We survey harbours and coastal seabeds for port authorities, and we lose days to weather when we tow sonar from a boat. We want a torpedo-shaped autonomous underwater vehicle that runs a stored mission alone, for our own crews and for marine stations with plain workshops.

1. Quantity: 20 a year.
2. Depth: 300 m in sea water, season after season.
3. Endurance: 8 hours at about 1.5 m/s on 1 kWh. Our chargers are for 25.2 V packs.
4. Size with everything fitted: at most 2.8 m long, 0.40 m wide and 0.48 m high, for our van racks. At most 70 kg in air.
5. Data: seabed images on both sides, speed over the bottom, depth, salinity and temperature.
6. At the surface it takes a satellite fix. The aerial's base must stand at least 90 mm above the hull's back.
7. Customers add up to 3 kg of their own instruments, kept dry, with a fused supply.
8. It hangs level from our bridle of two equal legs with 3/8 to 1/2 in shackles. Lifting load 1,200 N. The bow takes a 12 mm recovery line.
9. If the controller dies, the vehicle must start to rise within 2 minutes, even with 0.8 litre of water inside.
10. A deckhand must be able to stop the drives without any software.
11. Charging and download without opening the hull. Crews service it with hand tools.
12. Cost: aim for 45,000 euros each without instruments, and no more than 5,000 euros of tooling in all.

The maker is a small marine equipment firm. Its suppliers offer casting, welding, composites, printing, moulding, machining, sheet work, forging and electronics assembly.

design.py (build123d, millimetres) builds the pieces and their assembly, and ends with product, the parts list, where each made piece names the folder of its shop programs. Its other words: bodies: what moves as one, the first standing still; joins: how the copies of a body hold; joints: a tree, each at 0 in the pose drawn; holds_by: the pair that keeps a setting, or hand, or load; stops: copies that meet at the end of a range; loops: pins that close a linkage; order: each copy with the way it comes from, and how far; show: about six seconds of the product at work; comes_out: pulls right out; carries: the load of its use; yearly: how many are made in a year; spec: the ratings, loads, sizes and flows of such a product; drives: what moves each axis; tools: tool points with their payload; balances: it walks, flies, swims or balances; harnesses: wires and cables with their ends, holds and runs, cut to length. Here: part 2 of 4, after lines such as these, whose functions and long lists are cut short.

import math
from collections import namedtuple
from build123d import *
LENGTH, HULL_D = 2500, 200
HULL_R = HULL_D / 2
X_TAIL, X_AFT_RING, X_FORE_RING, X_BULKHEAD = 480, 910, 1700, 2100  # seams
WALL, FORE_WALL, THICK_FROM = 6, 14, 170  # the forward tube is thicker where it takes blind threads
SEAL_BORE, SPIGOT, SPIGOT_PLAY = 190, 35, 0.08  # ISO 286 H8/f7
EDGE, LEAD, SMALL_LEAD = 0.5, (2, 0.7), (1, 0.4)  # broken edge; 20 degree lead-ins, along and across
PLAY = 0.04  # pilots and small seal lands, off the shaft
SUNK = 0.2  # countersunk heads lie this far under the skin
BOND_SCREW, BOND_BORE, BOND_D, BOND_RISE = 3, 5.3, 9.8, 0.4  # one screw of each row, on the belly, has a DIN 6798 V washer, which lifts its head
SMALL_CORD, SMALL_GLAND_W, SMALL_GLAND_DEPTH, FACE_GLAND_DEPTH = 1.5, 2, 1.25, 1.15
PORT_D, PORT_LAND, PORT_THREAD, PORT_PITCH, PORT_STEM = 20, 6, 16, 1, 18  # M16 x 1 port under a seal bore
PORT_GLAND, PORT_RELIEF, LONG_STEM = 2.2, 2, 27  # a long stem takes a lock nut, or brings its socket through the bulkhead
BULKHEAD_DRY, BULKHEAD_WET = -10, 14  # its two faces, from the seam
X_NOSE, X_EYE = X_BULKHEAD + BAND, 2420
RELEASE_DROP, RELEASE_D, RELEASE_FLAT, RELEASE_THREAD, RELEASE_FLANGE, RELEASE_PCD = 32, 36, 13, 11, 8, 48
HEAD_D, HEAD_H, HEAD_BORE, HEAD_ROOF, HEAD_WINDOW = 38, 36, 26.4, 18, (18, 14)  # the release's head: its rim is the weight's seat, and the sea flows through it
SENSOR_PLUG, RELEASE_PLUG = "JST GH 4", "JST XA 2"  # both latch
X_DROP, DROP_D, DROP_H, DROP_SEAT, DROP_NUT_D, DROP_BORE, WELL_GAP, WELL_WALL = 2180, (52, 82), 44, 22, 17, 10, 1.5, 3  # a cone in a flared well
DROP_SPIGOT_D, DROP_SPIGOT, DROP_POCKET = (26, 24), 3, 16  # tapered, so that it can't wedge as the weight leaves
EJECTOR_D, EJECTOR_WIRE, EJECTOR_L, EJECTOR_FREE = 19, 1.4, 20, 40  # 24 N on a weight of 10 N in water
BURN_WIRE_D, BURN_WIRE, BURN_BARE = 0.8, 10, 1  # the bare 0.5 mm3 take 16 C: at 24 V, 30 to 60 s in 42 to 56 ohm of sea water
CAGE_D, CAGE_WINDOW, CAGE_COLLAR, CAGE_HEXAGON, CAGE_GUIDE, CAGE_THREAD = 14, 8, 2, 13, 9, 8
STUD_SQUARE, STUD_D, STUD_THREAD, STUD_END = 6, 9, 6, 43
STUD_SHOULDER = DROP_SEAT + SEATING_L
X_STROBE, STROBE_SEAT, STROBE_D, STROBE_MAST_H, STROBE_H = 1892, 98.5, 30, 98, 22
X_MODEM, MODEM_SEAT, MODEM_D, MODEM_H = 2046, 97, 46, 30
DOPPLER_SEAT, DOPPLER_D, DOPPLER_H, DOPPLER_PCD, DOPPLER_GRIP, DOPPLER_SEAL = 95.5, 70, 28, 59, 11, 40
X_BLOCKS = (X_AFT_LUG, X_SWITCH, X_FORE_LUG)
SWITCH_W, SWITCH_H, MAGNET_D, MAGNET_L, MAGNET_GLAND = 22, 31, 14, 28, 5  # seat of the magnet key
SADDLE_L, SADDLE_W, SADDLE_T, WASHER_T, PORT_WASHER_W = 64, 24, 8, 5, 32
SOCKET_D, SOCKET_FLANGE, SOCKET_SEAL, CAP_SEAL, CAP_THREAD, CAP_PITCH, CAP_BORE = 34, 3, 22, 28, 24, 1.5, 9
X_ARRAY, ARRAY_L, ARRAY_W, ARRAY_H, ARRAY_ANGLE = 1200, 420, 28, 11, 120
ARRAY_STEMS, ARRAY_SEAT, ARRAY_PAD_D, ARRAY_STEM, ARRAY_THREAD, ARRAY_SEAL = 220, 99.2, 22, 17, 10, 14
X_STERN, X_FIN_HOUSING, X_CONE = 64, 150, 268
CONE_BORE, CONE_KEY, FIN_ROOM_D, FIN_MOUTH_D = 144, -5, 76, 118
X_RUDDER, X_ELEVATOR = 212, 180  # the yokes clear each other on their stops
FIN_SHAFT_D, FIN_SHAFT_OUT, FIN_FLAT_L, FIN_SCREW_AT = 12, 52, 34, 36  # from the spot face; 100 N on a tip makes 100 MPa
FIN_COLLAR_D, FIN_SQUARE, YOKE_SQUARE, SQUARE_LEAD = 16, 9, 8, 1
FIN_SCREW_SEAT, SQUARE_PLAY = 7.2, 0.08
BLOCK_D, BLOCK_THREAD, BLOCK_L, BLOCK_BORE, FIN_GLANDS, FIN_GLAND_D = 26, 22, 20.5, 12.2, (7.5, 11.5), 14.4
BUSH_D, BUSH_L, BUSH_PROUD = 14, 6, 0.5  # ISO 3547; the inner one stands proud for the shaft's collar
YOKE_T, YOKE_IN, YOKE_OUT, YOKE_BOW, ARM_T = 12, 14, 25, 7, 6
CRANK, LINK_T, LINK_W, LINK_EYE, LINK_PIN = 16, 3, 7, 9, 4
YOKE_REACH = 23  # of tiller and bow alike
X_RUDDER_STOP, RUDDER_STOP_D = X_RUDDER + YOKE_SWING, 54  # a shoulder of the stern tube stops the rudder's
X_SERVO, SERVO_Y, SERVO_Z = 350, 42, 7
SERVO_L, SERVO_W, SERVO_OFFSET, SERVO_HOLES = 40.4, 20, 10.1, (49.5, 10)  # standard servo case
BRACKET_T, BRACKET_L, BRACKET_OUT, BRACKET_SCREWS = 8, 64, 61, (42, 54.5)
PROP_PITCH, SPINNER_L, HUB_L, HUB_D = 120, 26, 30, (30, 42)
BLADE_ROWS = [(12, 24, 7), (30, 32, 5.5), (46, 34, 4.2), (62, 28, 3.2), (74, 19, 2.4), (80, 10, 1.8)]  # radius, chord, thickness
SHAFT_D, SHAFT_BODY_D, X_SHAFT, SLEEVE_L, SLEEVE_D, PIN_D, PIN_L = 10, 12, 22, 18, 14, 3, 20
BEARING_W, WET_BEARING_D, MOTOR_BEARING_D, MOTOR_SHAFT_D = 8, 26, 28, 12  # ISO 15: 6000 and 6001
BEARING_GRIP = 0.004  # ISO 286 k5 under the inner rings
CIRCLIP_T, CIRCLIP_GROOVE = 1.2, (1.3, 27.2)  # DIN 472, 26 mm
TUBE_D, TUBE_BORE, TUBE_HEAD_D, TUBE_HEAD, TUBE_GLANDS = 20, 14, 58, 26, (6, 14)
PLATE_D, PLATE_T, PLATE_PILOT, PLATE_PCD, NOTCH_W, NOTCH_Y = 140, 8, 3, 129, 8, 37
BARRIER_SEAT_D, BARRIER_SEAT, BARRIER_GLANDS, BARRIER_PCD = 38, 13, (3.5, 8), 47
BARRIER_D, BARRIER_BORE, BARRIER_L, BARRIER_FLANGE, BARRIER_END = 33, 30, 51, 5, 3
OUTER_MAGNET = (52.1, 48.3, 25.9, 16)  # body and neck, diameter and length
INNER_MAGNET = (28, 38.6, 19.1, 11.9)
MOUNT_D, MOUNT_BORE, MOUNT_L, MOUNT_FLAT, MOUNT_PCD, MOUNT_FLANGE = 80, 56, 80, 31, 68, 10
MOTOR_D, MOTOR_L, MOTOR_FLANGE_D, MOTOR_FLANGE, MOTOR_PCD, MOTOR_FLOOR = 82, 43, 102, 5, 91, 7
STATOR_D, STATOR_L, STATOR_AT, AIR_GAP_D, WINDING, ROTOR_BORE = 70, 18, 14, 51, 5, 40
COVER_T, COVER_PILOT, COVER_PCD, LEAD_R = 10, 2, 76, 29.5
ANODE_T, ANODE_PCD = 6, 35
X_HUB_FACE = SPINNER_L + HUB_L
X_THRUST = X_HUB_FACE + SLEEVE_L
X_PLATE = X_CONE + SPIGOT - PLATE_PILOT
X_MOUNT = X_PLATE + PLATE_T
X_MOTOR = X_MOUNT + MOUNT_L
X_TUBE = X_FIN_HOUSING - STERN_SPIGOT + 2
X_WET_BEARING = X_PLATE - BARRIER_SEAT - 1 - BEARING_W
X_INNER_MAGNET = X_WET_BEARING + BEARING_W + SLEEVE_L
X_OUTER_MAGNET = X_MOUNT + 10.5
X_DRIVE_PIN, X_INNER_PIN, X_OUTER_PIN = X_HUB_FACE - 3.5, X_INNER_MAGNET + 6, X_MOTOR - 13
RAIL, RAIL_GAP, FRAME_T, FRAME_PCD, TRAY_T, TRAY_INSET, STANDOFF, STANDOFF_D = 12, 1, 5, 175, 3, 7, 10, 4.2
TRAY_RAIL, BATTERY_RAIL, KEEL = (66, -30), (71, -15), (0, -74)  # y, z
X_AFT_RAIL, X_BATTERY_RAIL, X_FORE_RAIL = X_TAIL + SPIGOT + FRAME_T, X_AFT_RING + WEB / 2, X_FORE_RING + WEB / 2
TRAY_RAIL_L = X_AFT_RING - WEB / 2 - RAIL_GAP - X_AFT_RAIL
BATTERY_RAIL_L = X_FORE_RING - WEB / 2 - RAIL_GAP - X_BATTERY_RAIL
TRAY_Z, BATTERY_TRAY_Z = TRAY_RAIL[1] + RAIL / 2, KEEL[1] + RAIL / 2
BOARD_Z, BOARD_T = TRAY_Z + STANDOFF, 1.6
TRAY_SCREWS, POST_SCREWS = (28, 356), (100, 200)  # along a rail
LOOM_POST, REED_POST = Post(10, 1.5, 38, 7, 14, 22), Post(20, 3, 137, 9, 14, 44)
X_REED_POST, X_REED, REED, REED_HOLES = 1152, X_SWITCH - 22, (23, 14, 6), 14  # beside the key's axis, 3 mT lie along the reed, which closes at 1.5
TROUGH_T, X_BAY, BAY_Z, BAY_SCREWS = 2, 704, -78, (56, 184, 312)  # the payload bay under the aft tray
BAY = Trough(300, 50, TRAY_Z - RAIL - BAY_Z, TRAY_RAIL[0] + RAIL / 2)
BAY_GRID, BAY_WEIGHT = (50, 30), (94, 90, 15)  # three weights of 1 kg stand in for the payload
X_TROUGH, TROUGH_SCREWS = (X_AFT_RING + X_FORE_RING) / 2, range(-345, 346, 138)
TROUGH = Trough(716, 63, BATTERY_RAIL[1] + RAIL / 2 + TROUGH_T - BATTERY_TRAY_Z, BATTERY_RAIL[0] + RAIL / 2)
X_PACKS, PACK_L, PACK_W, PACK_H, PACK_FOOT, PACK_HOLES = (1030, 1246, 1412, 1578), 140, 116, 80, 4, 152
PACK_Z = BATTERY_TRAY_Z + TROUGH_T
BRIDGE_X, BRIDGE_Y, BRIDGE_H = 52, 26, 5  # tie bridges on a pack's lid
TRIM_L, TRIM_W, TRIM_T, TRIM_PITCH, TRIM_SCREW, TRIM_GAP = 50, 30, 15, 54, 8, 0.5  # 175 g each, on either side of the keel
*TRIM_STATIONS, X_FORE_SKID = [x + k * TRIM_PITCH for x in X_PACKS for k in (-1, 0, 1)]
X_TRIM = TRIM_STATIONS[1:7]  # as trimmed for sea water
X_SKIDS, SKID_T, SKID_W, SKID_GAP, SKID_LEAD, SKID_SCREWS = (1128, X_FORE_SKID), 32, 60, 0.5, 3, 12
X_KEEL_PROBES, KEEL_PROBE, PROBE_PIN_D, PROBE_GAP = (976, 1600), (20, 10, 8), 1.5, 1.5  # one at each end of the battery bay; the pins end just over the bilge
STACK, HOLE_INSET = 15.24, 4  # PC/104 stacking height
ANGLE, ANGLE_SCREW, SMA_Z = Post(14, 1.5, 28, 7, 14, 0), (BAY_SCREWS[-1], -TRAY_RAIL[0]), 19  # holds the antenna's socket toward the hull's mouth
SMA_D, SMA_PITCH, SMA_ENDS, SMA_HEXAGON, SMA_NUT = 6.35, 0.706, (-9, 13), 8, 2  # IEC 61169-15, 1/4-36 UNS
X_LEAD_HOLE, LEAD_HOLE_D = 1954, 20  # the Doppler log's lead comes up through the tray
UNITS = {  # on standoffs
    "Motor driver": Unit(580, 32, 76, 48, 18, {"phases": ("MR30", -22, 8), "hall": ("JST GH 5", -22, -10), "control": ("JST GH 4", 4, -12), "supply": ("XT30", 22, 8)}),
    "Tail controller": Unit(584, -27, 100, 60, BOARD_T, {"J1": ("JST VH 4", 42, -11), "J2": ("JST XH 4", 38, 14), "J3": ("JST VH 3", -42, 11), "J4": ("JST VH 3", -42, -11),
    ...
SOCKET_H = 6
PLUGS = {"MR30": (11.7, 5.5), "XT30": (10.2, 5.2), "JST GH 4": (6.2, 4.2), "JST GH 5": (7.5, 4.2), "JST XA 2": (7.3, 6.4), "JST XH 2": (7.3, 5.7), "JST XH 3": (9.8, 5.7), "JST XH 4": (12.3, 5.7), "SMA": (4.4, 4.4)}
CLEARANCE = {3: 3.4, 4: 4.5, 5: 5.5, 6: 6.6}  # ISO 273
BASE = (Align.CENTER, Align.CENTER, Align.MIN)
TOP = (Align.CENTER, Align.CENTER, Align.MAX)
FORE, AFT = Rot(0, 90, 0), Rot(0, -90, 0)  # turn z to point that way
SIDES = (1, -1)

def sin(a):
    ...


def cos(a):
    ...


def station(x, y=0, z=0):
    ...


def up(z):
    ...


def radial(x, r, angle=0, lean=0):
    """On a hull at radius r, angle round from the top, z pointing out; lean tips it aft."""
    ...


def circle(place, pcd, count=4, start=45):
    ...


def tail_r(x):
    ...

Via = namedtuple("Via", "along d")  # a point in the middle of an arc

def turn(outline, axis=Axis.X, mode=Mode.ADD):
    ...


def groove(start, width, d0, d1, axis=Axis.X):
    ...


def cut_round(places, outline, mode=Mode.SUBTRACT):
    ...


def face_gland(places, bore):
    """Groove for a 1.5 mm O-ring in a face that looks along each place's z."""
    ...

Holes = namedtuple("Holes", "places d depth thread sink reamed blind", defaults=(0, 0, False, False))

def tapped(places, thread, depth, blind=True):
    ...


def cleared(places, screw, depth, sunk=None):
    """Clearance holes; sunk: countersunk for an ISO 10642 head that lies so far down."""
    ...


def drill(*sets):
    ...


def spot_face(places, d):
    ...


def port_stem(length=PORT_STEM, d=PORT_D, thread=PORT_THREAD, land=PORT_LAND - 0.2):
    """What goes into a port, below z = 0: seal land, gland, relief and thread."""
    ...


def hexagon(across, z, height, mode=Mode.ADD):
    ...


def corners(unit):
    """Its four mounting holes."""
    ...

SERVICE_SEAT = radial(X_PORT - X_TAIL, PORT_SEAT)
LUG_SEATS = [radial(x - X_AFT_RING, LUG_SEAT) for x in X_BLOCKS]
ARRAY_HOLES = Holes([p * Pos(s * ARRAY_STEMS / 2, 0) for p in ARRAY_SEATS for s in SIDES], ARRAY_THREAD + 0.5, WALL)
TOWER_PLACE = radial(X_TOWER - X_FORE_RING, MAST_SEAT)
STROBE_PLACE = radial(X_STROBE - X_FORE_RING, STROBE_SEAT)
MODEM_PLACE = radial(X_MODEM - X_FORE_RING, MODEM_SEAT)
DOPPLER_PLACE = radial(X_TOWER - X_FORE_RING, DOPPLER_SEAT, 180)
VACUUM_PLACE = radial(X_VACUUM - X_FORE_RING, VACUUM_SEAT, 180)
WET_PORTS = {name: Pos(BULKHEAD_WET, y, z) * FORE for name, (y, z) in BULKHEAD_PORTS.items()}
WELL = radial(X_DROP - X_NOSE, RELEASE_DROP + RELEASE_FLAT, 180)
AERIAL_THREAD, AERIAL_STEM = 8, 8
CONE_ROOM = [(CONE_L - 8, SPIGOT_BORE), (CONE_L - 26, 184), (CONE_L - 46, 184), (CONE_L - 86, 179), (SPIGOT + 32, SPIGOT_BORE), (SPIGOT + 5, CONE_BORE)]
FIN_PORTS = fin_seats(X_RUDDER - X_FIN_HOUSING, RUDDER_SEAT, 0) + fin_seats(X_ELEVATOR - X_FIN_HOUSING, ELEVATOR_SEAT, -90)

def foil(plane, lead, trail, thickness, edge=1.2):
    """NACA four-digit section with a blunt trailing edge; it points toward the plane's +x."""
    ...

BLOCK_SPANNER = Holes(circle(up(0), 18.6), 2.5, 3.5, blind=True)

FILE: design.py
INNER_BUSH = BUSH_L - BUSH_PROUD - BLOCK_L


def make_seal_block():
    """A bush at each end carries the shaft, and two seals lie between them. Tightened onto the port's step, with thread lock."""
    with BuildPart() as block:
        port_stem(BLOCK_L, BLOCK_D, BLOCK_THREAD, PORT_LAND)
        cut_round([up(0)], [(0, 0), (0, BUSH_D + 2 * EDGE), (-EDGE, BUSH_D), (-BUSH_L, BUSH_D), (-BUSH_L, BLOCK_BORE), (INNER_BUSH, BLOCK_BORE), (INNER_BUSH, BUSH_D),
                            (EDGE - BLOCK_L, BUSH_D), (-BLOCK_L, BUSH_D + 2 * EDGE), (-BLOCK_L, 0)])
        for at in FIN_GLANDS:
            groove(-at, -SMALL_GLAND_W, FIN_SHAFT_D, FIN_GLAND_D, Axis.Z)
        drill(BLOCK_SPANNER)
    return block.part


YOKE_THREAD = tapped([Pos(0, CRANK, YOKE_OUT)], 3, ARM_T, blind=False)


def make_yoke():
    """Joins two opposite fin shafts round the stern tube; its tiller points to +y."""
    tip, hub, bend, inner, outer = YOKE_REACH, 8, -9, YOKE_BOW - YOKE_REACH, -YOKE_REACH
    with BuildPart() as yoke:
        with BuildSketch(Plane.YZ) as outline:
            Polygon((tip, YOKE_OUT), (bend, YOKE_OUT), (outer, 11), (outer, -11), (bend, -YOKE_OUT), (hub, -YOKE_OUT), (hub, -YOKE_IN), (bend, -YOKE_IN), (inner, -7), (inner, 7),
                    (bend, YOKE_IN), (hub - 1, YOKE_IN), (hub + 4, YOKE_OUT - ARM_T), (tip, YOKE_OUT - ARM_T), align=None)
            fillet([v for v in outline.vertices() if v.X < 0 or abs(v.X - hub - 4) < 0.1], 5.5)
        extrude(amount=YOKE_T / 2, both=True)
        Box(YOKE_SQUARE, YOKE_SQUARE, 2 * YOKE_OUT, mode=Mode.SUBTRACT)
        drill(YOKE_THREAD)
    return yoke.part


def link_length(x):
    return math.hypot(X_SERVO - x, SERVO_Y)


def link_eyes(x):
    return Holes([Pos(at, 0, LINK_T) for at in (0, link_length(x))], LINK_PIN, LINK_T, reamed=True)


def link(x):
    with BuildPart() as bar:
        with BuildSketch():
            Rectangle(link_length(x), LINK_W, align=(Align.MIN, Align.CENTER))
            with Locations((0, 0), (link_length(x), 0)):
                Circle(LINK_EYE / 2 + 0.5)
        extrude(amount=LINK_T)
        drill(link_eyes(x))
    return bar.part


def make_rudder_link():
    return link(X_RUDDER)


def make_elevator_link():
    return link(X_ELEVATOR)


SERVO_EARS = [Pos(-SERVO_OFFSET + a * SERVO_HOLES[0] / 2, b * SERVO_HOLES[1] / 2) for a in SIDES for b in SIDES]
BRACKET_FEET = [Pos(X_MOUNT - X_SERVO, y - SERVO_Y, -BRACKET_T / 2) * AFT for y in BRACKET_SCREWS]
BRACKET_HOLES = [tapped(SERVO_EARS, 3, BRACKET_T, blind=False)]
BRACKET_THREADS = [tapped(BRACKET_FEET[:1], 4, 11.5, blind=False), tapped(BRACKET_FEET[1:], 4, 9.2)]


def make_servo_bracket():
    """About the servo's axis, z = 0 under its ears."""
    with BuildPart() as bracket:
        with BuildSketch():
            with Locations((X_MOUNT - X_SERVO, -SERVO_W / 2)):
                Rectangle(BRACKET_L, BRACKET_OUT - SERVO_Y + SERVO_W / 2, align=Align.MIN)
            with Locations((-SERVO_OFFSET, -SERVO_W / 2)):
                RectangleRounded(SERVO_L + 1, 2 * SERVO_W + 1, 2.2, mode=Mode.SUBTRACT)
        extrude(amount=-BRACKET_T)
        drill(*BRACKET_HOLES, *BRACKET_THREADS)
    return bracket.part


# ================================================================ propeller drive
def make_propeller():
    """Two blades, right-handed, 160 x 120."""
    with BuildPart() as propeller:
        turn([(0, 0), (0, HUB_D[0]), (HUB_L, HUB_D[1], EDGE), (HUB_L, 0)])
        for blade in (90, 270):
            loft([foil(Plane(Rot(blade, 0, 0) * Pos(HUB_L / 2, 0, r) * Rot(0, 0, math.degrees(math.atan(PROP_PITCH / (2 * math.pi * r))) - 90)), 0.45 * chord, -0.55 * chord, thick, 1)
                  for r, chord, thick in BLADE_ROWS])
        drill(Holes([AFT], SHAFT_D + 0.2, HUB_L))
        with Locations((HUB_L, 0)):
            Box(2 * (X_HUB_FACE - X_DRIVE_PIN + 2), PIN_D + 0.5, PIN_L + 2, mode=Mode.SUBTRACT)
    return propeller.part


SPINNER_SEAT = 12


def make_spinner():
    with BuildPart() as spinner:
        turn([(0, 9.5), (0, 13), Via(SPINNER_L / 2, 23.2), (SPINNER_L, HUB_D[0]), (SPINNER_L, SHAFT_D + 0.2, EDGE), (X_SHAFT - 1, SHAFT_D + 0.2), (X_SHAFT - 1, CLEARANCE[5]), (SPINNER_SEAT, CLEARANCE[5]), (SPINNER_SEAT, 9.5)])
    return spinner.part


SHAFT_L = X_INNER_MAGNET + 20 - X_SHAFT
SHAFT_BODY = (X_THRUST + BEARING_W - X_SHAFT, X_WET_BEARING - X_SHAFT)
SHAFT_PIN_HOLES = Holes([radial(x - X_SHAFT, SHAFT_D / 2) for x in (X_DRIVE_PIN, X_INNER_PIN)], PIN_D, SHAFT_D)
SHAFT_THREAD = tapped([AFT], 5, 12)


def make_propeller_shaft():
    (aft, fore), slip, seat = SHAFT_BODY, SHAFT_D - PLAY, SHAFT_D + BEARING_GRIP
    with BuildPart() as shaft:
        turn([(0, 0), (0, slip, EDGE), (aft - BEARING_W - 2, slip), (aft - BEARING_W - 1, seat), (aft, seat), (aft, SHAFT_BODY_D), (fore, SHAFT_BODY_D), (fore, seat),
              (fore + BEARING_W + 1, seat), (fore + BEARING_W + 2, slip), (SHAFT_L, slip, EDGE), (SHAFT_L, 0)])
        drill(SHAFT_PIN_HOLES, SHAFT_THREAD)
    return shaft.part


def make_shaft_sleeve():
    with BuildPart() as sleeve:
        turn([(0, SHAFT_D + 0.2), (0, SLEEVE_D, 0.3), (SLEEVE_L, SLEEVE_D, 0.3), (SLEEVE_L, SHAFT_D + 0.2)])
    return sleeve.part


TUBE_L = X_PLATE - X_TUBE
TUBE_THREADS = tapped(circle(Pos(TUBE_L, 0) * FORE, BARRIER_PCD, 6, 0), 4, 9)


def make_stern_tube():
    d, stop, floor = TUBE_D - PLAY, X_RUDDER_STOP - X_TUBE, X_WET_BEARING - 1.5 - X_TUBE  # the forward bearing floats in its seat
    with BuildPart() as tube:
        turn([(0, TUBE_BORE), (0, d, LEAD), (stop - 2, d), (stop, d + 4), (stop, RUDDER_STOP_D, 0.3), (TUBE_L - TUBE_HEAD, RUDDER_STOP_D),
              (TUBE_L - TUBE_HEAD, TUBE_HEAD_D, 1), (TUBE_L, TUBE_HEAD_D, EDGE), (TUBE_L, BARRIER_SEAT_D, LEAD),
              (TUBE_L - BARRIER_SEAT, BARRIER_SEAT_D), (TUBE_L - BARRIER_SEAT, WET_BEARING_D, EDGE), (floor, WET_BEARING_D), (floor, TUBE_BORE)])
        for at in TUBE_GLANDS:
            groove(at, SMALL_GLAND_W, TUBE_D - 2 * SMALL_GLAND_DEPTH, TUBE_D)
        drill(TUBE_THREADS)
    return tube.part


BARRIER_HOLES = cleared(circle(Pos(BARRIER_FLANGE, 0) * FORE, BARRIER_PCD, 6, 0), 4, BARRIER_FLANGE)


def make_coupling_barrier():
    rim, seat, flange = 0.5 - PLATE_T - BARRIER_SEAT, BARRIER_SEAT_D - PLAY, MOUNT_BORE - PLAY
    with BuildPart() as can:
        turn([(rim, BARRIER_BORE), (rim, seat, SMALL_LEAD), (0, seat), (0, flange, 0.3), (BARRIER_FLANGE, flange, EDGE), (BARRIER_FLANGE, BARRIER_D), (BARRIER_L, BARRIER_D, 1), (BARRIER_L, 0),
              (BARRIER_L - BARRIER_END, 0), (BARRIER_L - BARRIER_END, BARRIER_BORE)])
        for at in BARRIER_GLANDS:
            groove(-PLATE_T - at, -SMALL_GLAND_W, BARRIER_SEAT_D - 2 * SMALL_GLAND_DEPTH, BARRIER_SEAT_D)
        drill(BARRIER_HOLES)
    return can.part


FIN_DRIVES = (Rot(0, 0, 0), Rot(-90, 0, 0))  # the elevator's drive is the rudder's, turned about the hull's axis
SERVO = Pos(X_SERVO, SERVO_Y, SERVO_Z)
PLATE_HOLES = cleared(circle(AFT, PLATE_PCD) + circle(AFT, MOUNT_PCD) + circle(AFT, BARRIER_PCD, 6, 0)
                      + [turned * Pos(-X_MOUNT, 0) * SERVO * p for turned in FIN_DRIVES for p in BRACKET_FEET], 4, PLATE_T)
NOTCH_Z = YOKE_OUT + LINK_T / 2


def make_drive_plate():
    pilot = FIN_MOUTH_D - 2 * SPIGOT_PLAY
    with BuildPart() as plate:
        turn([(0, BARRIER_SEAT_D, EDGE), (0, pilot, EDGE), (PLATE_PILOT, pilot), (PLATE_PILOT, PLATE_D), (PLATE_T, PLATE_D, EDGE), (PLATE_T, BARRIER_SEAT_D, LEAD)])
        with BuildSketch(Plane.YZ):
            with Locations(Rot(0, 0, 0), Rot(0, 0, -90)):
                with Locations((NOTCH_Y + 20, NOTCH_Z)):
                    SlotCenterToCenter(40, NOTCH_W)  # the links pass here
        extrude(amount=PLATE_T, mode=Mode.SUBTRACT)
        drill(PLATE_HOLES)
    return plate.part


MOUNT_HOLES = [tapped(circle(AFT, MOUNT_PCD), 4, 10), tapped(circle(Pos(MOUNT_L, 0) * FORE, MOTOR_PCD), 4, MOUNT_FLANGE, blind=False)]


def make_motor_mount():
    neck = MOUNT_L - MOUNT_FLANGE
    with BuildPart() as mount:
        turn([(0, MOUNT_BORE, EDGE), (0, MOUNT_D, EDGE), (neck, MOUNT_D), (neck, MOTOR_FLANGE_D, EDGE), (MOUNT_L, MOTOR_FLANGE_D, EDGE), (MOUNT_L, MOUNT_BORE, EDGE)])
        with Locations(*[turned * Pos(0, MOUNT_FLAT) for turned in FIN_DRIVES]):
            Box(neck, MOUNT_D, MOUNT_D, align=(Align.MIN, Align.MIN, Align.CENTER), mode=Mode.SUBTRACT)  # room for the servos
        drill(*MOUNT_HOLES)
    return mount.part


MOTOR_HOLES = [cleared(circle(AFT, MOTOR_PCD), 4, MOTOR_FLANGE), tapped(circle(Pos(MOTOR_L, 0) * FORE, COVER_PCD), 3, 8)]


def make_motor_housing():
    pilot, bond, lip = MOUNT_BORE - PLAY, STATOR_D + 0.05, MOTOR_BEARING_D - 4
    with BuildPart() as housing:
        turn([(-3, lip), (-3, pilot, EDGE), (0, pilot), (0, MOTOR_FLANGE_D, EDGE), (MOTOR_FLANGE, MOTOR_FLANGE_D, EDGE), (MOTOR_FLANGE, MOTOR_D), (MOTOR_L, MOTOR_D, 0.3), (MOTOR_L, bond, 0.3), (STATOR_AT, bond),
              (STATOR_AT, STATOR_D - 2), (MOTOR_FLOOR, STATOR_D - 2), (MOTOR_FLOOR, MOTOR_BEARING_D, EDGE), (MOTOR_FLOOR - BEARING_W, MOTOR_BEARING_D), (MOTOR_FLOOR - BEARING_W, lip)])
        drill(*MOTOR_HOLES)
    return housing.part


COVER_HOLES = [cleared(circle(Pos(COVER_T, 0) * FORE, COVER_PCD), 3, COVER_T), Holes(circle(Pos(COVER_T, 0) * FORE, 2 * LEAD_R, 2, 90), 8, COVER_T + COVER_PILOT, sink=10)]
WAVE_H, WAVE_T, WAVE_PRESS = 1.4, 0.3, 0.25  # wave washer: working height, strip, squeeze


def make_motor_cover():
    floor, lip = BEARING_W + WAVE_H - COVER_PILOT, MOTOR_BEARING_D - 6
    with BuildPart() as cover:
        turn([(-COVER_PILOT, MOTOR_BEARING_D, EDGE), (-COVER_PILOT, STATOR_D, 0.3), (0, STATOR_D), (0, MOTOR_D, 0.3), (COVER_T, MOTOR_D, 0.3), (COVER_T, lip), (floor, lip), (floor, MOTOR_BEARING_D)])
        drill(*COVER_HOLES)
    return cover.part


ROTOR_AT, ROTOR_L = STATOR_AT - 2, STATOR_L + 4
MOTOR_PIN_HOLE = Holes([radial(X_OUTER_PIN - X_MOTOR, MOTOR_SHAFT_D / 2)], PIN_D, MOTOR_SHAFT_D)


def make_motor_shaft():
    d, slip, bond, shoulder, front = MOTOR_SHAFT_D + BEARING_GRIP, MOTOR_SHAFT_D - PLAY, ROTOR_BORE - PLAY, 16, MOTOR_L - COVER_PILOT
    with BuildPart() as shaft:
        turn([(-21, 0), (-21, slip, EDGE), (-3, slip), (-2, d), (MOTOR_FLOOR, d), (MOTOR_FLOOR, shoulder), (ROTOR_AT - 2, shoulder), (ROTOR_AT - 2, ROTOR_BORE + 4), (ROTOR_AT, ROTOR_BORE + 4), (ROTOR_AT, bond),
              (ROTOR_AT + ROTOR_L, bond, EDGE), (ROTOR_AT + ROTOR_L, shoulder), (front, shoulder), (front, d), (front + BEARING_W + 1, d, EDGE), (front + BEARING_W + 1, 0)])
        drill(MOTOR_PIN_HOLE)
    return shaft.part


# ================================================================ chassis
FRAME_BORE = 128


def make_tail_frame():
    """Lies flat here; in the vehicle its x points down."""
    with BuildPart() as frame:
        with BuildSketch():
            Circle(HULL_R - WALL - 0.5)
            Circle(FRAME_BORE / 2, mode=Mode.SUBTRACT)
        extrude(amount=FRAME_T)
        drill(cleared(circle(up(FRAME_T), FRAME_PCD), 4, FRAME_T), cleared([Pos(-TRAY_RAIL[1], s * TRAY_RAIL[0], FRAME_T) for s in SIDES], 5, FRAME_T))
    return frame.part


GUIDE_PIN_D, GUIDE_PIN_IN, GUIDE_PIN_L, GUIDE_PIN_NOSE = 5, 10, 24, (4, 1.5)
X_PACK_SCREWS = [x + s * PACK_HOLES / 2 for x in X_PACKS for s in (-1, 1)]


def rail_holes(length, tops):
    return [tapped([AFT], 5, 14), Holes([Pos(length, 0) * FORE], GUIDE_PIN_D, GUIDE_PIN_IN + 2, blind=True), tapped([Pos(x, 0, RAIL / 2) for x in tops], 4, RAIL, blind=False)]


TRAY_RAIL_HOLES = rail_holes(TRAY_RAIL_L, sorted(TRAY_SCREWS + POST_SCREWS + BAY_SCREWS))
BATTERY_RAIL_HOLES = rail_holes(BATTERY_RAIL_L, [X_TROUGH + x - X_BATTERY_RAIL for x in TROUGH_SCREWS])
X_SKID_SCREWS = [x + s * SKID_SCREWS / 2 for x in X_SKIDS for s in SIDES]
KEEL_HOLES = [*rail_holes(BATTERY_RAIL_L, [x - X_BATTERY_RAIL for x in sorted((*X_SKID_SCREWS, *X_KEEL_PROBES, X_REED_POST))]),
              tapped([Pos(x - X_BATTERY_RAIL, 0, RAIL / 2) for x in X_PACK_SCREWS], 5, RAIL, blind=False),
              tapped([radial(x - s * TRIM_SCREW - X_BATTERY_RAIL, RAIL / 2, 90) for x in TRIM_STATIONS for s in SIDES], 4, RAIL, blind=False)]


def rail(length, holes):
    """Bolted at its aft end; a pin at the other slides into the next frame."""
    with BuildPart() as bar:
        Box(length, RAIL, RAIL, align=(Align.MIN, Align.CENTER, Align.CENTER))
        drill(*holes)
    return bar.part


def make_tray_rail():
    return rail(TRAY_RAIL_L, TRAY_RAIL_HOLES)


def make_battery_rail():
    return rail(BATTERY_RAIL_L, BATTERY_RAIL_HOLES)


def make_keel_rail():
    return rail(BATTERY_RAIL_L, KEEL_HOLES)


def tray(rail_length, rail_y, screws, *holes):
    with BuildPart() as plate:
        with BuildSketch():
            with Locations((rail_length / 2, 0)):
                RectangleRounded(rail_length - 2 * TRAY_INSET, 2 * rail_y + RAIL + 2, 4)
            with Locations(*[(x, s * rail_y) for x in screws for s in SIDES]):
                Circle(CLEARANCE[4] / 2, mode=Mode.SUBTRACT)
            for places, d in holes:
                with Locations(*places):
                    Circle(d / 2, mode=Mode.SUBTRACT)
        extrude(amount=TRAY_T)
    return plate.part


def standoff_places(x_rail):
    return [Pos(u.x - x_rail, u.y) * c for u in UNITS.values() if 0 < u.x - x_rail < TRAY_RAIL_L for c in corners(u)]


def make_aft_tray():
    return tray(TRAY_RAIL_L, TRAY_RAIL[0], TRAY_SCREWS + POST_SCREWS, (standoff_places(X_AFT_RAIL), STANDOFF_D))


def make_forward_tray():
    return tray(TRAY_RAIL_L, TRAY_RAIL[0], TRAY_SCREWS + POST_SCREWS, (standoff_places(X_FORE_RAIL), STANDOFF_D),
                ([(X_LEAD_HOLE - X_FORE_RAIL, 0)], LEAD_HOLE_D), ([ANGLE_SCREW], CLEARANCE[4]))


def trough(size, floor_holes, brim_holes):
    """A hat section of sheet, z = 0 under its floor; the bends have an inner radius of one thickness."""
    t = TROUGH_T
    under = [(size.half, 0), (size.half, size.depth - t), (size.brim, size.depth - t)]
    over = [(size.brim, size.depth), (size.half - t, size.depth), (size.half - t, t)]
    with BuildPart() as hat:
        with BuildSketch(Plane.YZ) as end:
            Polygon(*under, *over, *[(-y, z) for y, z in reversed(under + over)], align=None)
            for spots, radius in (((under[1], over[2]), t), ((under[0], over[1]), 2 * t)):
                fillet([v for v in end.vertices() if (round(abs(v.X), 3), round(v.Y, 3)) in spots], radius)
        extrude(amount=size.length / 2, both=True)
        drill(*floor_holes, brim_holes)
    return hat.part


TROUGH_FLOOR_HOLES = [cleared([Pos(x - X_TROUGH, 0, TROUGH_T) for x in places], screw, TROUGH_T) for places, screw in ((X_PACK_SCREWS, 5), ([X_REED_POST], 4))]
TROUGH_BRIM_HOLES = cleared([Pos(x, s * BATTERY_RAIL[0], TROUGH.depth) for x in TROUGH_SCREWS for s in SIDES], 4, TROUGH_T)
BAY_FLOOR_HOLES = [cleared([p * up(TROUGH_T) for p in GridLocations(*BAY_GRID, 6, 3)], 5, TROUGH_T)]
BAY_BRIM_HOLES = cleared([Pos(X_AFT_RAIL + x - X_BAY, s * TRAY_RAIL[0], BAY.depth - TROUGH_T) * Rot(180, 0, 0) for x in BAY_SCREWS for s in SIDES], 4, TROUGH_T)


def make_battery_tray():
    """Slings the packs low in the hull, and is the web of a girder between the two rails and the keel."""
    return trough(TROUGH, TROUGH_FLOOR_HOLES, TROUGH_BRIM_HOLES)


def make_payload_tray():
    return trough(BAY, BAY_FLOOR_HOLES, BAY_BRIM_HOLES)


SKID_Z, SKID_R = KEEL[1] - RAIL / 2, HULL_R - WALL - SKID_GAP
SKID_SUNK = 0.7
SKID_HOLES = cleared([Pos(s * SKID_SCREWS / 2, 0, -SKID_R - SKID_Z) * Rot(180, 0, 0) for s in SIDES], 4, SKID_R + SKID_Z, SKID_SUNK)


def make_battery_skid():
    """Screwed under the keel; its ramps lead it into the hull's bore."""
    with BuildPart() as skid:
        with Locations(up(-SKID_Z) * FORE):
            Cylinder(SKID_R, SKID_T)
        chamfer(skid.edges().filter_by(GeomType.CIRCLE), SKID_LEAD)
        Box(SKID_T, SKID_W, HULL_R, align=TOP, mode=Mode.INTERSECT)
        drill(SKID_HOLES)
    return skid.part


def z_post(size, *holes):
    """A Z of strip with a screw through its foot."""
    width, t, height, heel, foot, top = size
    with BuildPart() as post:
        with BuildSketch(Plane.XZ) as side:
            Polygon((-heel, 0), (foot + t, 0), (foot + t, height - t), (foot + top, height - t), (foot + top, height), (foot, height), (foot, t), (-heel, t), align=None)
            fillet([v for v in side.vertices() if 0 < v.X < foot + 2 * t and t / 2 < v.Y < height - t / 2], t)
            fillet([v for v in side.vertices() if 0 < v.X < foot + 2 * t and not t / 2 < v.Y < height - t / 2], 2 * t)
        extrude(amount=width / 2, both=True)
        drill(cleared([up(t)], 4, t), *holes)
    return post.part


def make_loom_post():
    return z_post(LOOM_POST)


REED_SEAT = Pos(X_REED_POST - X_REED, 0, REED_POST.height)
REED_EARS = [Pos(s * REED_HOLES / 2, REED[1] / 4) for s in SIDES]
REED_THREADS = tapped([REED_SEAT * p for p in REED_EARS], 3, REED_POST.thickness, blind=False)


def make_reed_post():
    return z_post(REED_POST, REED_THREADS)


SMA_SEAT = Pos(ANGLE.foot, 0, SMA_Z) * FORE
SMA_HOLE = Holes([SMA_SEAT * up(ANGLE.thickness)], 6.6, ANGLE.thickness)


def make_antenna_bracket():
    width, t, height, heel, foot, _ = ANGLE
    with BuildPart() as bracket:
        with BuildSketch(Plane.XZ) as side:
            Polygon((-heel, 0), (foot + t, 0), (foot + t, height), (foot, height), (foot, t), (-heel, t), align=None)
            for corner, radius in (((foot, t), t), ((foot + t, 0), 2 * t)):
                fillet(side.vertices().sort_by_distance(corner)[0], radius)
        extrude(amount=width / 2, both=True)
        drill(cleared([up(t)], 4, t), SMA_HOLE)
    return bracket.part


TRIM_HOLE = cleared([Pos(TRIM_SCREW, TRIM_W / 2, TRIM_GAP - RAIL / 2) * Rot(-90, 0, 0)], 4, TRIM_W)


def make_trim_weight():
    """It lies against the keel, and the tray's floor keeps it from turning. Steel stands for lead"""
    with BuildPart() as weight:
        Box(TRIM_L, TRIM_W, TRIM_T, align=TOP)
        drill(TRIM_HOLE)
    return weight.part


BAY_WEIGHT_THREADS = tapped([Pos(s * BAY_GRID[0] / 2, 0) * Rot(180, 0, 0) for s in SIDES], 5, BAY_WEIGHT[2], blind=False)


def make_bay_weight():
    with BuildPart() as weight:
        Box(*BAY_WEIGHT, align=BASE)
        drill(BAY_WEIGHT_THREADS)
    return weight.part


# ================================================================ bought units
def make_stator():
    with BuildPart() as stack:
        turn([(0, AIR_GAP_D), (0, STATOR_D), (STATOR_L, STATOR_D), (STATOR_L, AIR_GAP_D)], Axis.Z)
        with PolarLocations(AIR_GAP_D / 2, 18):
            Box(2.4, 1.2, STATOR_L, align=BASE, mode=Mode.SUBTRACT)
    return stack.part

def make_windings():
    """Both end windings; the Hall sensors' board lies on the upper one."""
    inner, outer, top = AIR_GAP_D + 2.6, STATOR_D - 4, STATOR_L + WINDING
    with BuildPart() as coils:
        for root, end in ((0, -WINDING), (STATOR_L, top)):
            turn([(root, inner), (root, outer), (end, outer, 1.5), (end, inner, 1.5)], Axis.Z)
        with Locations(up(-WINDING), up(top)):
            with PolarLocations(LEAD_R, 18):
                Box(10, 1, 1.5 * WINDING, mode=Mode.SUBTRACT)
        with Locations((0, -LEAD_R, top)):
            Box(20, 6, 1.2, align=BASE)
    return coils.part


def make_rotor():
    d = AIR_GAP_D - 1.2
    with BuildPart() as ring:
        turn([(0, ROTOR_BORE), (0, d), (ROTOR_L, d), (ROTOR_L, ROTOR_BORE)], Axis.Z)
        with PolarLocations(d / 2, 20):
            Box(5.4, 0.5, ROTOR_L, align=BASE, mode=Mode.SUBTRACT)
    return ring.part


def make_outer_magnet():
    d, length, neck_d, neck = OUTER_MAGNET
    with BuildPart() as cup:
        turn([(0, 35, EDGE), (0, d, EDGE), (length, d, 1), (length, neck_d), (length + neck, neck_d, EDGE), (length + neck, MOTOR_SHAFT_D, EDGE), (length - 5, MOTOR_SHAFT_D), (length - 5, 35)])
        drill(Holes([radial(X_OUTER_PIN - X_OUTER_MAGNET, neck_d)], 3.15, 2 * neck_d))
    return cup.part


def make_inner_magnet():
    d, length, neck_d, neck = INNER_MAGNET
    with BuildPart() as core:
        turn([(0, SHAFT_D, EDGE), (0, neck_d, EDGE), (neck, neck_d), (neck, d, EDGE), (neck + length, d, 1), (neck + length, 0), (21, 0), (21, SHAFT_D)])
        drill(Holes([radial(X_INNER_PIN - X_INNER_MAGNET, neck_d)], 3.15, 2 * neck_d))
    return core.part


SERVO_TOP, SERVO_BOTTOM, SERVO_COLLAR, SPLINE_TOP, SPLINE_D = 10, -26.7, 11.6, 15.4, 5.9  # 25-tooth servo spline
ARM_Z = YOKE_OUT - ARM_T - SERVO_Z


def make_servo_case():
    with BuildPart() as case:
        for z, length, height in ((SERVO_BOTTOM, SERVO_L, SERVO_TOP - SERVO_BOTTOM), (0, 54.5, 2.5)):
            with BuildSketch(Plane.XY.offset(z)):
                with Locations((-SERVO_OFFSET, 0)):
                    RectangleRounded(length, SERVO_W, 1)
            extrude(amount=height)
        with Locations(up(SERVO_TOP)):
            Cylinder(6.5, SERVO_COLLAR - SERVO_TOP, align=BASE)
        drill(Holes([p * up(2.5) for p in SERVO_EARS], CLEARANCE[3], 2.5), Holes([up(SERVO_COLLAR)], SPLINE_D + 0.1, 4))
    return case.part


def make_servo_output():
    with BuildPart() as spline:
        with Locations(up(SPLINE_TOP)):
            Cylinder(SPLINE_D / 2, SPLINE_TOP - SERVO_COLLAR + 4, align=TOP)
            Hole(1.5, 5)
    return spline.part


def make_servo_arm():
    with BuildPart() as arm:
        with BuildSketch():
            Circle(6)
            Rectangle(LINK_W, CRANK, align=(Align.CENTER, Align.MIN))
            with Locations((0, CRANK)):
                Circle(LINK_EYE / 2)
        extrude(amount=ARM_T)
        Cylinder(SPLINE_D / 2, SPLINE_TOP - ARM_Z, align=BASE, mode=Mode.SUBTRACT)
        drill(cleared([up(ARM_T)], 3, ARM_T), tapped([Pos(0, CRANK, ARM_T)], 3, ARM_T, blind=False))
    return arm.part


PACK_SOCKET = (30, 0, PACK_H + 6)  # its mouth looks aft


def make_battery_pack():
    with BuildPart() as pack:
        Box(PACK_L, PACK_W, PACK_H, align=BASE)
        fillet(pack.edges().filter_by(Axis.X).group_by(Axis.Z)[-1], 12)
        Box(PACK_HOLES + 12, PACK_W, PACK_FOOT, align=BASE)
        drill(cleared([Pos(s * PACK_HOLES / 2, 0, PACK_FOOT) for s in SIDES], 5, PACK_FOOT))
        with Locations(*[(a * BRIDGE_X, b * BRIDGE_Y, PACK_H) for a in SIDES for b in SIDES]):
            Box(14, 6, BRIDGE_H, align=BASE)
            Box(6, 6, BRIDGE_H - 2, align=BASE, mode=Mode.SUBTRACT)
        with Locations(Pos(*PACK_SOCKET) * AFT):
            Box(12, 14, 16, align=TOP)
            Box(5.5, 10.5, 7, align=TOP, mode=Mode.SUBTRACT)
    return pack.part


def make_unit(unit, stacked=False):
    """A bought electronics unit: base with four holes, cover, sockets on top; stacked: with the PC/104 stacking connector."""
    with BuildPart() as box:
        with BuildSketch():
            RectangleRounded(unit.length, unit.width, 3)
        extrude(amount=BOARD_T)
        with BuildSketch():
            RectangleRounded(2 * (abs(corners(unit)[0].position.X) - HOLE_INSET), unit.width - 4, 2)
        extrude(amount=unit.height)
        chamfer(box.edges().group_by(Axis.Z)[-1], 1)
        drill(Holes([c * up(BOARD_T) for c in corners(unit)], CLEARANCE[3], BOARD_T))
        if stacked:
            with Locations((HOLE_INSET - unit.length / 2, 0)):
                Box(5, 66, STACK + BOARD_T, align=BASE)
        for plug, x, y in unit.sockets.values():
            across, along = PLUGS[plug]
            with Locations((x, y, unit.height)):
                Box(along + 2, across + 2, SOCKET_H, align=BASE)
                Box(along + 0.3, across + 0.3, SOCKET_H, align=BASE, mode=Mode.SUBTRACT)
    return box.part


BOARD_CORNER, BOARD_HOLE = 3, 3.2


def board(unit):
    with BuildPart() as laminate:
        with BuildSketch():
            RectangleRounded(unit.length, unit.width, BOARD_CORNER)
            with Locations(*corners(unit)):
                Circle(BOARD_HOLE / 2, mode=Mode.SUBTRACT)
        extrude(amount=BOARD_T)
    return laminate.part


def make_tail_controller():
    return board(UNITS["Tail controller"])


def make_power_board():
    return board(UNITS["Power board"])


def make_sensor_board():
    return board(UNITS["Sensor board"])


ARRAY_BELL_D, ARRAY_BELL = (3.5, 6.5), 5  # the lead leaves the forward stem along its axis, so hull, saddle and nut pass over it; its bend begins in a bell mouth


def make_sonar_array():
    pads = [Pos(s * ARRAY_STEMS / 2, 0) for s in SIDES]
    with BuildPart() as array:
        with BuildSketch(Plane.XY.offset(1)):
            SlotOverall(ARRAY_L, ARRAY_W)
        extrude(amount=ARRAY_H)
        fillet(array.edges().group_by(Axis.Z)[-1], 7)
        with Locations(*pads):
            Cylinder(ARRAY_PAD_D / 2, 1, align=BASE)
            Cylinder(ARRAY_THREAD / 2, ARRAY_STEM, align=TOP)
        cut_round([pads[0] * up(-ARRAY_STEM)], [(0, 0), (0, ARRAY_BELL_D[1]), (ARRAY_BELL, ARRAY_BELL_D[0]), (ARRAY_BELL, 0)])
        face_gland([p * Rot(180, 0, 0) for p in pads], ARRAY_SEAL)
    return array.part


def make_doppler_log():
    with BuildPart() as head:
        turn([(0, 0), (0, DOPPLER_D, EDGE), (DOPPLER_H - 11, DOPPLER_D), (DOPPLER_H, 16), (DOPPLER_H, 0)], Axis.Z)
        spot_face([p * Rot(0, 22, 0) for p in circle(up(DOPPLER_H - 6.5), 41, 4, 0)], 21)  # four beams
        seats = circle(up(DOPPLER_GRIP), DOPPLER_PCD)
        drill(cleared(seats, 4, DOPPLER_GRIP), Holes([p * up(DOPPLER_H) for p in seats], 8, DOPPLER_H))
        face_gland([Rot(180, 0, 0)], DOPPLER_SEAL)
    return head.part


def make_acoustic_modem():
    with BuildPart() as head:
        Cylinder(MODEM_D / 2, MODEM_H, align=BASE)
        fillet(head.edges().group_by(Axis.Z)[-1], 10)
        port_stem(LONG_STEM)
    return head.part


def stem_socket(plug):
    across, along = PLUGS[plug]
    with Locations(up(-LONG_STEM)):
        Box(along + 0.3, across + 0.3, SOCKET_H, align=BASE, mode=Mode.SUBTRACT)


def make_port_fitting(d, length, wired=True):
    """Sensor or plug with a hexagon, for a hull port."""
    with BuildPart() as fitting:
        turn([(0, 0), (0, d), (length, d, 1), (length, 0)], Axis.Z)
        hexagon(24, 0, 8)
        port_stem(LONG_STEM if wired else PORT_STEM)
        if wired:
            stem_socket(SENSOR_PLUG)
    return fitting.part


RELEASE_REACH = X_DROP - X_BULKHEAD - BULKHEAD_WET


def make_weight_release():
    """Its plain stem plugs into the bulkhead, and two screws through its flange clock it. The thread in its head is the cathode's contact, and a sealed pin above it the wire's."""
    seat = Pos(RELEASE_FLAT, 0, RELEASE_REACH) * FORE
    with BuildPart() as release:
        turn([(-LONG_STEM, 0), (-LONG_STEM, PORT_D - PLAY, SMALL_LEAD), (0, PORT_D - PLAY), (0, RELEASE_D), (RELEASE_REACH, RELEASE_D), (RELEASE_REACH, 0)], Axis.Z)
        Cylinder(RELEASE_PCD / 2 + 7, RELEASE_FLANGE, align=BASE)
        Box(2 * RELEASE_FLAT, 2 * RELEASE_PCD, 4 * RELEASE_REACH, mode=Mode.INTERSECT)
        groove(-PORT_GLAND, -SMALL_GLAND_W, PORT_D - 2 * SMALL_GLAND_DEPTH, PORT_D, Axis.Z)
        stem_socket(RELEASE_PLUG)
        cut_round([seat], [(0, 0), (0, HEAD_D), (-HEAD_H, HEAD_D, 2), (-HEAD_H, 0)], Mode.ADD)
        with BuildSketch(Plane(seat * up(HEAD_WINDOW[1] / 2 - HEAD_ROOF) * Rot(90, 0, 0))):
            RectangleRounded(*HEAD_WINDOW, 3)
        extrude(amount=HEAD_D, both=True, mode=Mode.SUBTRACT)
        drill(Holes([seat], HEAD_BORE, HEAD_ROOF), tapped([seat * up(-HEAD_ROOF)], CAGE_THREAD, RELEASE_THREAD), cleared(circle(up(RELEASE_FLANGE), RELEASE_PCD, 2, 90), 4, RELEASE_FLANGE))
    return release.part


CAGE_TOP, EJECTOR_TOP = 1 - HEAD_ROOF - RELEASE_THREAD, DROP_POCKET - EJECTOR_L


def make_burn_bolt():
    """A stud hangs on the wire in an open cage, which is the cathode; the wire is insulated from both. The stud's square slides in the cage, so torque and side loads pass the wire by.
    The cage is tightened by its hexagon to 4 N m, the nut onto the stud's shoulder to 2 N m."""
    collar = EJECTOR_TOP - CAGE_COLLAR
    neck = collar + CAGE_GUIDE + 1
    with BuildPart() as bolt:
        turn([(CAGE_TOP, 0), (CAGE_TOP, CAGE_THREAD, 0.8), (-HEAD_ROOF, CAGE_THREAD), (-HEAD_ROOF, CAGE_D), (collar, CAGE_D), (collar, EJECTOR_D + 1), (EJECTOR_TOP, EJECTOR_D + 1), (EJECTOR_TOP, 0)], Axis.Z)
        hexagon(CAGE_HEXAGON, collar, CAGE_GUIDE)
        with Locations(up(collar)):
            Box(CAGE_WINDOW, CAGE_D + 1, BURN_WIRE, align=TOP, mode=Mode.SUBTRACT)
            Box(STUD_SQUARE + SQUARE_PLAY, STUD_SQUARE + SQUARE_PLAY, CAGE_GUIDE, align=BASE, mode=Mode.SUBTRACT)
            Cylinder(BURN_WIRE_D / 2, BURN_WIRE, align=TOP)
            Box(STUD_SQUARE, STUD_SQUARE, neck - collar, align=BASE)
        turn([(neck, 0), (neck, STUD_D), (STUD_SHOULDER, STUD_D, 0.3), (STUD_SHOULDER, STUD_THREAD), (STUD_END, STUD_THREAD, 0.6), (STUD_END, 0)], Axis.Z)
        groove(STUD_SHOULDER, 1, STUD_THREAD - 1.4, STUD_THREAD + 1, Axis.Z)
    return bolt.part


def make_magnet_key():
    """A potted magnet with a grip for a lanyard; an O-ring holds it in its seat."""
    with BuildPart() as key:
        turn([(-MAGNET_L, 0), (-MAGNET_L, MAGNET_D - 0.2, EDGE), (0, MAGNET_D - 0.2), (0, SWITCH_W - 2), (2, SWITCH_W - 2, EDGE), (2, 0)], Axis.Z)
        groove(-MAGNET_GLAND, -SMALL_GLAND_W, MAGNET_D - 2 * SMALL_GLAND_DEPTH, MAGNET_D, Axis.Z)
        with BuildSketch(Plane.XZ):
            with Locations((0, 5)):
                RectangleRounded(16, 9, 2.5)
                Circle(2, mode=Mode.SUBTRACT)
        extrude(amount=2, both=True)
    return key.part


def make_reed_switch():
    length, width, height = REED
    with BuildPart() as switch:
        Box(length, width, height / 2, align=BASE)
        Box(length, width / 2, height, align=(Align.CENTER, Align.MAX, Align.MIN))
        drill(cleared([p * up(height / 2) for p in REED_EARS], 3, height / 2))
    return switch.part


PROBE = (16, 6, 4)
# x, bore: the lowest place of the tail, the middle of the aft bay, and both ends of the forward bay
PROBE_FLOORS = [(442, CONE_ROOM[1][1]), (700, HULL_D - 2 * WALL), (1760, HULL_D - 2 * WALL), (2030, HULL_D - 2 * FORE_WALL)]


def make_leak_probe():
    with BuildPart() as probe:
        Box(*PROBE, align=BASE)
        chamfer(probe.edges().group_by(Axis.Z)[-1], EDGE)
    return probe.part


def make_keel_probe():
    """z = 0 against the keel."""
    length, width, height = KEEL_PROBE
    with BuildPart() as probe:
        Box(*KEEL_PROBE, align=BASE)
        fillet(probe.edges().filter_by(Axis.Z), 1)
        with Locations(*[(3 - length / 2, s * width / 4) for s in SIDES]):
            Cylinder(PROBE_PIN_D / 2, HULL_R - WALL + SKID_Z - PROBE_GAP, align=BASE)
        drill(cleared([up(height)], 4, height))
    return probe.part


def make_service_socket():
    top = SOCKET_FLANGE + CAP_BORE - 1.5
    with BuildPart() as socket:
        turn([(-20, 0), (-20, PORT_THREAD, 0.8), (0, PORT_THREAD), (0, SOCKET_D), (SOCKET_FLANGE, SOCKET_D), (SOCKET_FLANGE, CAP_THREAD), (top, CAP_THREAD, 0.8), (top, 0)], Axis.Z)
        face_gland([Rot(180, 0, 0)], SOCKET_SEAL)
        face_gland([up(SOCKET_FLANGE)], CAP_SEAL)
        drill(Holes(circle(up(top), 11, 6), 2, 8))
    return socket.part


def make_antenna():
    with BuildPart() as aerial:
        turn([(-AERIAL_STEM, 0), (-AERIAL_STEM, AERIAL_THREAD, 0.8), (0, AERIAL_THREAD), (0, 18), (56, 18, 2), (56, 0)], Axis.Z)
    return aerial.part


def make_antenna_adapter():
    aft, fore = SMA_ENDS
    with BuildPart() as adapter:
        turn([(aft + 3, 0), (aft + 3, 4.6), (aft, 4.6), (aft, SMA_D, 0.3), (fore, SMA_D, 0.3), (fore, 4.6), (fore - 3, 4.6), (fore - 3, 0)], Axis.Z)
        hexagon(SMA_HEXAGON + 1.5, 0, -SMA_NUT)
    return adapter.part


def make_strobe():
    with BuildPart() as lamp:
        Cylinder(STROBE_D / 2 - 1, STROBE_H, align=BASE)
        fillet(lamp.edges().group_by(Axis.Z)[-1], 10)
        with Locations(*[(0, s * (STROBE_D / 2 - 1)) for s in SIDES]):
            Box(STROBE_D, 4, 6, align=BASE, mode=Mode.SUBTRACT)  # spanner flats
        port_stem()
    return lamp.part


def make_stern_anode():
    with BuildPart() as ring:
        turn([(0, 20), (0, 2 * tail_r(X_STERN)), (ANODE_T, 2 * tail_r(X_STERN - ANODE_T)), (ANODE_T, 20)], Axis.Z)
        drill(cleared(circle(up(ANODE_T), ANODE_PCD, 2, 0), 3, ANODE_T, SUNK))
    return ring.part


def make_ring(bore, d, height):
    """Standoff, bush or disc anode; or a coil spring"""
    with BuildPart() as ring:
        turn([(0, bore), (0, d), (height, d), (height, bore)], Axis.Z)
    return ring.part


def make_bearing_ring(seat, race):
    with BuildPart() as ring:
        turn([(0, seat, 0.3), (0, race), (2, race), Via(BEARING_W / 2, race + 0.6), (BEARING_W - 2, race), (BEARING_W, race), (BEARING_W, seat, 0.3)], Axis.Z)
    return ring.part


def make_circlip():
    with BuildPart() as clip:
        with BuildSketch():
            Circle(CIRCLIP_GROOVE[1] / 2)
            Circle(CIRCLIP_GROOVE[1] / 2 - 2.8, mode=Mode.SUBTRACT)
            Rectangle(WET_BEARING_D, 6, align=(Align.MIN, Align.CENTER), mode=Mode.SUBTRACT)
        extrude(amount=CIRCLIP_T)
    return clip.part


def make_wave_washer():
    rise = (WAVE_H + WAVE_PRESS - WAVE_T) / 2
    rims = [Edge.make_spline([(r * cos(a), r * sin(a), rise * (1 + cos(3 * a))) for a in range(0, 360, 10)], periodic=True) for r in (11.5, 13.8)]
    with BuildPart() as washer:
        extrude(Face.make_surface_from_curves(*rims), amount=WAVE_T, dir=(0, 0, 1))
    return washer.part


def make_grommet():
    with BuildPart() as grommet:
        turn([(-3, 14, 0.8), (-3, LEAD_HOLE_D - 1), (0, LEAD_HOLE_D + 2), (0, LEAD_HOLE_D), (TRAY_T, LEAD_HOLE_D), (TRAY_T, LEAD_HOLE_D + 4), (TRAY_T + 2, LEAD_HOLE_D + 4, 0.8), (TRAY_T + 2, 14, 0.8)], Axis.Z)
    return grommet.part


def make_o_ring(bore, cord=SMALL_CORD):
    with BuildPart() as ring:
        Torus((bore + cord) / 2, cord / 2)
    return ring.part


def make_spring_pin(length):
    """As it sits in its hole; free, it is 0.4 wider"""
    with BuildPart() as pin:
        turn([(0, PIN_D - 1.2), (0, PIN_D, (0.6, 0.3)), (length, PIN_D, (0.6, 0.3)), (length, PIN_D - 1.2)], Axis.Z)
        Box(0.36, PIN_D, length, align=(Align.CENTER, Align.MAX, Align.MIN), mode=Mode.SUBTRACT)
    return pin.part


def make_pin(d, length):
    with BuildPart() as pin:
        turn([(0, 0), (0, d, 0.3), (length, d, 0.3), (length, 0)], Axis.Z)
    return pin.part


def make_guide_pin():
    with BuildPart() as pin:
        turn([(0, 0), (0, GUIDE_PIN_D, 0.3), (GUIDE_PIN_L, GUIDE_PIN_D, GUIDE_PIN_NOSE), (GUIDE_PIN_L, 0)], Axis.Z)
    return pin.part


def make_cap_screw(d, length):
    head, key = {3: (5.5, 2.5), 4: (7, 3), 5: (8.5, 4), 6: (10, 5)}[d]
    with BuildPart() as screw:
        turn([(-length, 0), (-length, d, 0.12 * d), (0, d), (0, head), (d, head, 0.1 * d), (d, 0)], Axis.Z)
        hexagon(key, d, -0.55 * d, Mode.SUBTRACT)
    return screw.part


def make_countersunk_screw(d, length):
    with BuildPart() as screw:
        turn([(-length, 0), (-length, d, 0.1 * d), (-0.62 * d, d), (0, 2.24 * d), (0, 0)], Axis.Z)
        hexagon(d / 2 + 0.5, 0, -0.45 * d, Mode.SUBTRACT)
    return screw.part


def make_hexagon_bolt():
    with BuildPart() as bolt:
        turn([(-25, 0), (-25, 6, 0.6), (0, 6), (0, 0)], Axis.Z)
        hexagon(10, 0, 4)
    return bolt.part


def make_shoulder_screw():
    shoulder = LINK_T + 0.2
    with BuildPart() as screw:
        turn([(-5, 0), (-5, 3, 0.3), (0, 3), (0, LINK_PIN - PLAY), (shoulder, LINK_PIN - PLAY), (shoulder, 7), (shoulder + 2.5, 7, 0.3), (shoulder + 2.5, 0)], Axis.Z)
        hexagon(2, shoulder + 2.5, -1.6, Mode.SUBTRACT)
    return screw.part


def make_nut(d, across, height):
    with BuildPart() as nut:
        hexagon(across, 0, height)
        Hole(d / 2)
    return nut.part


def make_flange_nut():
    """DIN 6923, M6"""
    with BuildPart() as nut:
        turn([(0, 0), (0, 14.2), (1.1, 14.2), (2, 9.8), (2, 0)], Axis.Z)
        hexagon(10, 0, 6)
        Hole(STUD_THREAD / 2)
    return nut.part


def make_bonding_washer():
    rim, hole = ((d - 2.24 * 5) / 2 for d in (BOND_D, BOND_BORE))
    with BuildPart() as washer:
        turn([(rim, BOND_D), (rim - BOND_RISE, BOND_D), (hole - BOND_RISE, BOND_BORE), (hole, BOND_BORE)], Axis.Z)
    return washer.part


def make_stack_spacer():
    with BuildPart() as spacer:
        hexagon(5.5, 0, STACK)
        Cylinder(1.5, 6, align=TOP)
        drill(Holes([up(STACK)], 3, 7))
    return spacer.part


# ================================================================ where the copies stand
HULL = station(0)
AFT_HULL, MIDDLE_HULL, FORE_HULL, BULKHEAD = station(X_TAIL), station(X_AFT_RING), station(X_FORE_RING), station(X_BULKHEAD)
SPIGOTS = [(X_TAIL, 1), (X_AFT_RING, -1), (X_AFT_RING, 1), (X_FORE_RING, -1), (X_FORE_RING, 1), (X_BULKHEAD, -1)]
TOWER, STROBE, MODEM, DOPPLER, VACUUM = (FORE_HULL * p for p in (TOWER_PLACE, STROBE_PLACE, MODEM_PLACE, DOPPLER_PLACE, VACUUM_PLACE))
LAMP = STROBE * up(STROBE_MAST_H)
AFT_LUG, SWITCH, FORE_LUG = (MIDDLE_HULL * p for p in LUG_SEATS)
MAGNET = SWITCH * up(SWITCH_H)
REED_FOOT = station(X_REED_POST, 0, PACK_Z) * Rot(0, 0, 180)
ANTENNA_BRACKET = station(X_FORE_RAIL, 0, TRAY_Z + TRAY_T) * Pos(*ANGLE_SCREW)
ADAPTER = ANTENNA_BRACKET * SMA_SEAT
BILGES = [station(x, 0, -math.sqrt(bore**2 - PROBE[1] ** 2) / 2) for x, bore in PROBE_FLOORS]
KEEL_PROBES = [station(x, 0, SKID_Z) * Rot(180, 0, 0) for x in X_KEEL_PROBES]
SERVICE = AFT_HULL * SERVICE_SEAT
FINS = [station(X_FIN_HOUSING) * p for p in FIN_PORTS]
SERVOS = [HULL * turned * SERVO for turned in FIN_DRIVES]
YOKES = [station(x) * turned for x, turned in zip((X_RUDDER, X_ELEVATOR), FIN_DRIVES)]
LINKS = [p * Pos(0, CRANK, YOKE_OUT + 0.1) * Rot(0, 0, math.degrees(math.atan2(SERVO_Y, X_SERVO - p.position.X))) for p in YOKES]
SENSORS = {name: BULKHEAD * p for name, p in WET_PORTS.items()}
STEMS = [MIDDLE_HULL * p for p in ARRAY_HOLES.places]
DROP = station(X_NOSE) * WELL
SADDLES = [station(x, 0, HULL_R - WALL - SADDLE_T) for x in X_BLOCKS]
BATTERY_TRAY, PAYLOAD_TRAY = station(X_TROUGH, 0, BATTERY_TRAY_Z), station(X_BAY, 0, BAY_Z)
BAY_WEIGHTS = [PAYLOAD_TRAY * Pos(2 * k * BAY_GRID[0], 0, TROUGH_T) for k in (-1, 0, 1)]
TRIM_WEIGHTS = [station(x, 0, BATTERY_TRAY_Z - TRIM_GAP) * Rot(0, 0, side) * Pos(0, (RAIL + TRIM_W) / 2) for x in X_TRIM for side in (0, 180)]
PACKS = [station(x, 0, PACK_Z) for x in X_PACKS]
DECKS = {name: station(u.x, u.y, BOARD_Z) for name, u in UNITS.items()}
DECKS["Logging computer"] = DECKS["Control computer"] * up(BOARD_T + STACK)
DECKS["Release battery"] = DECKS["Backup battery"] * up(-STANDOFF) * Rot(180, 0, 0)
UNDER_WASHER = HULL_R - WALL - WASHER_T
IN_FACE = FACE_GLAND_DEPTH / 2  # middle of an O-ring in a face
IN_GLAND = SMALL_GLAND_W / 2
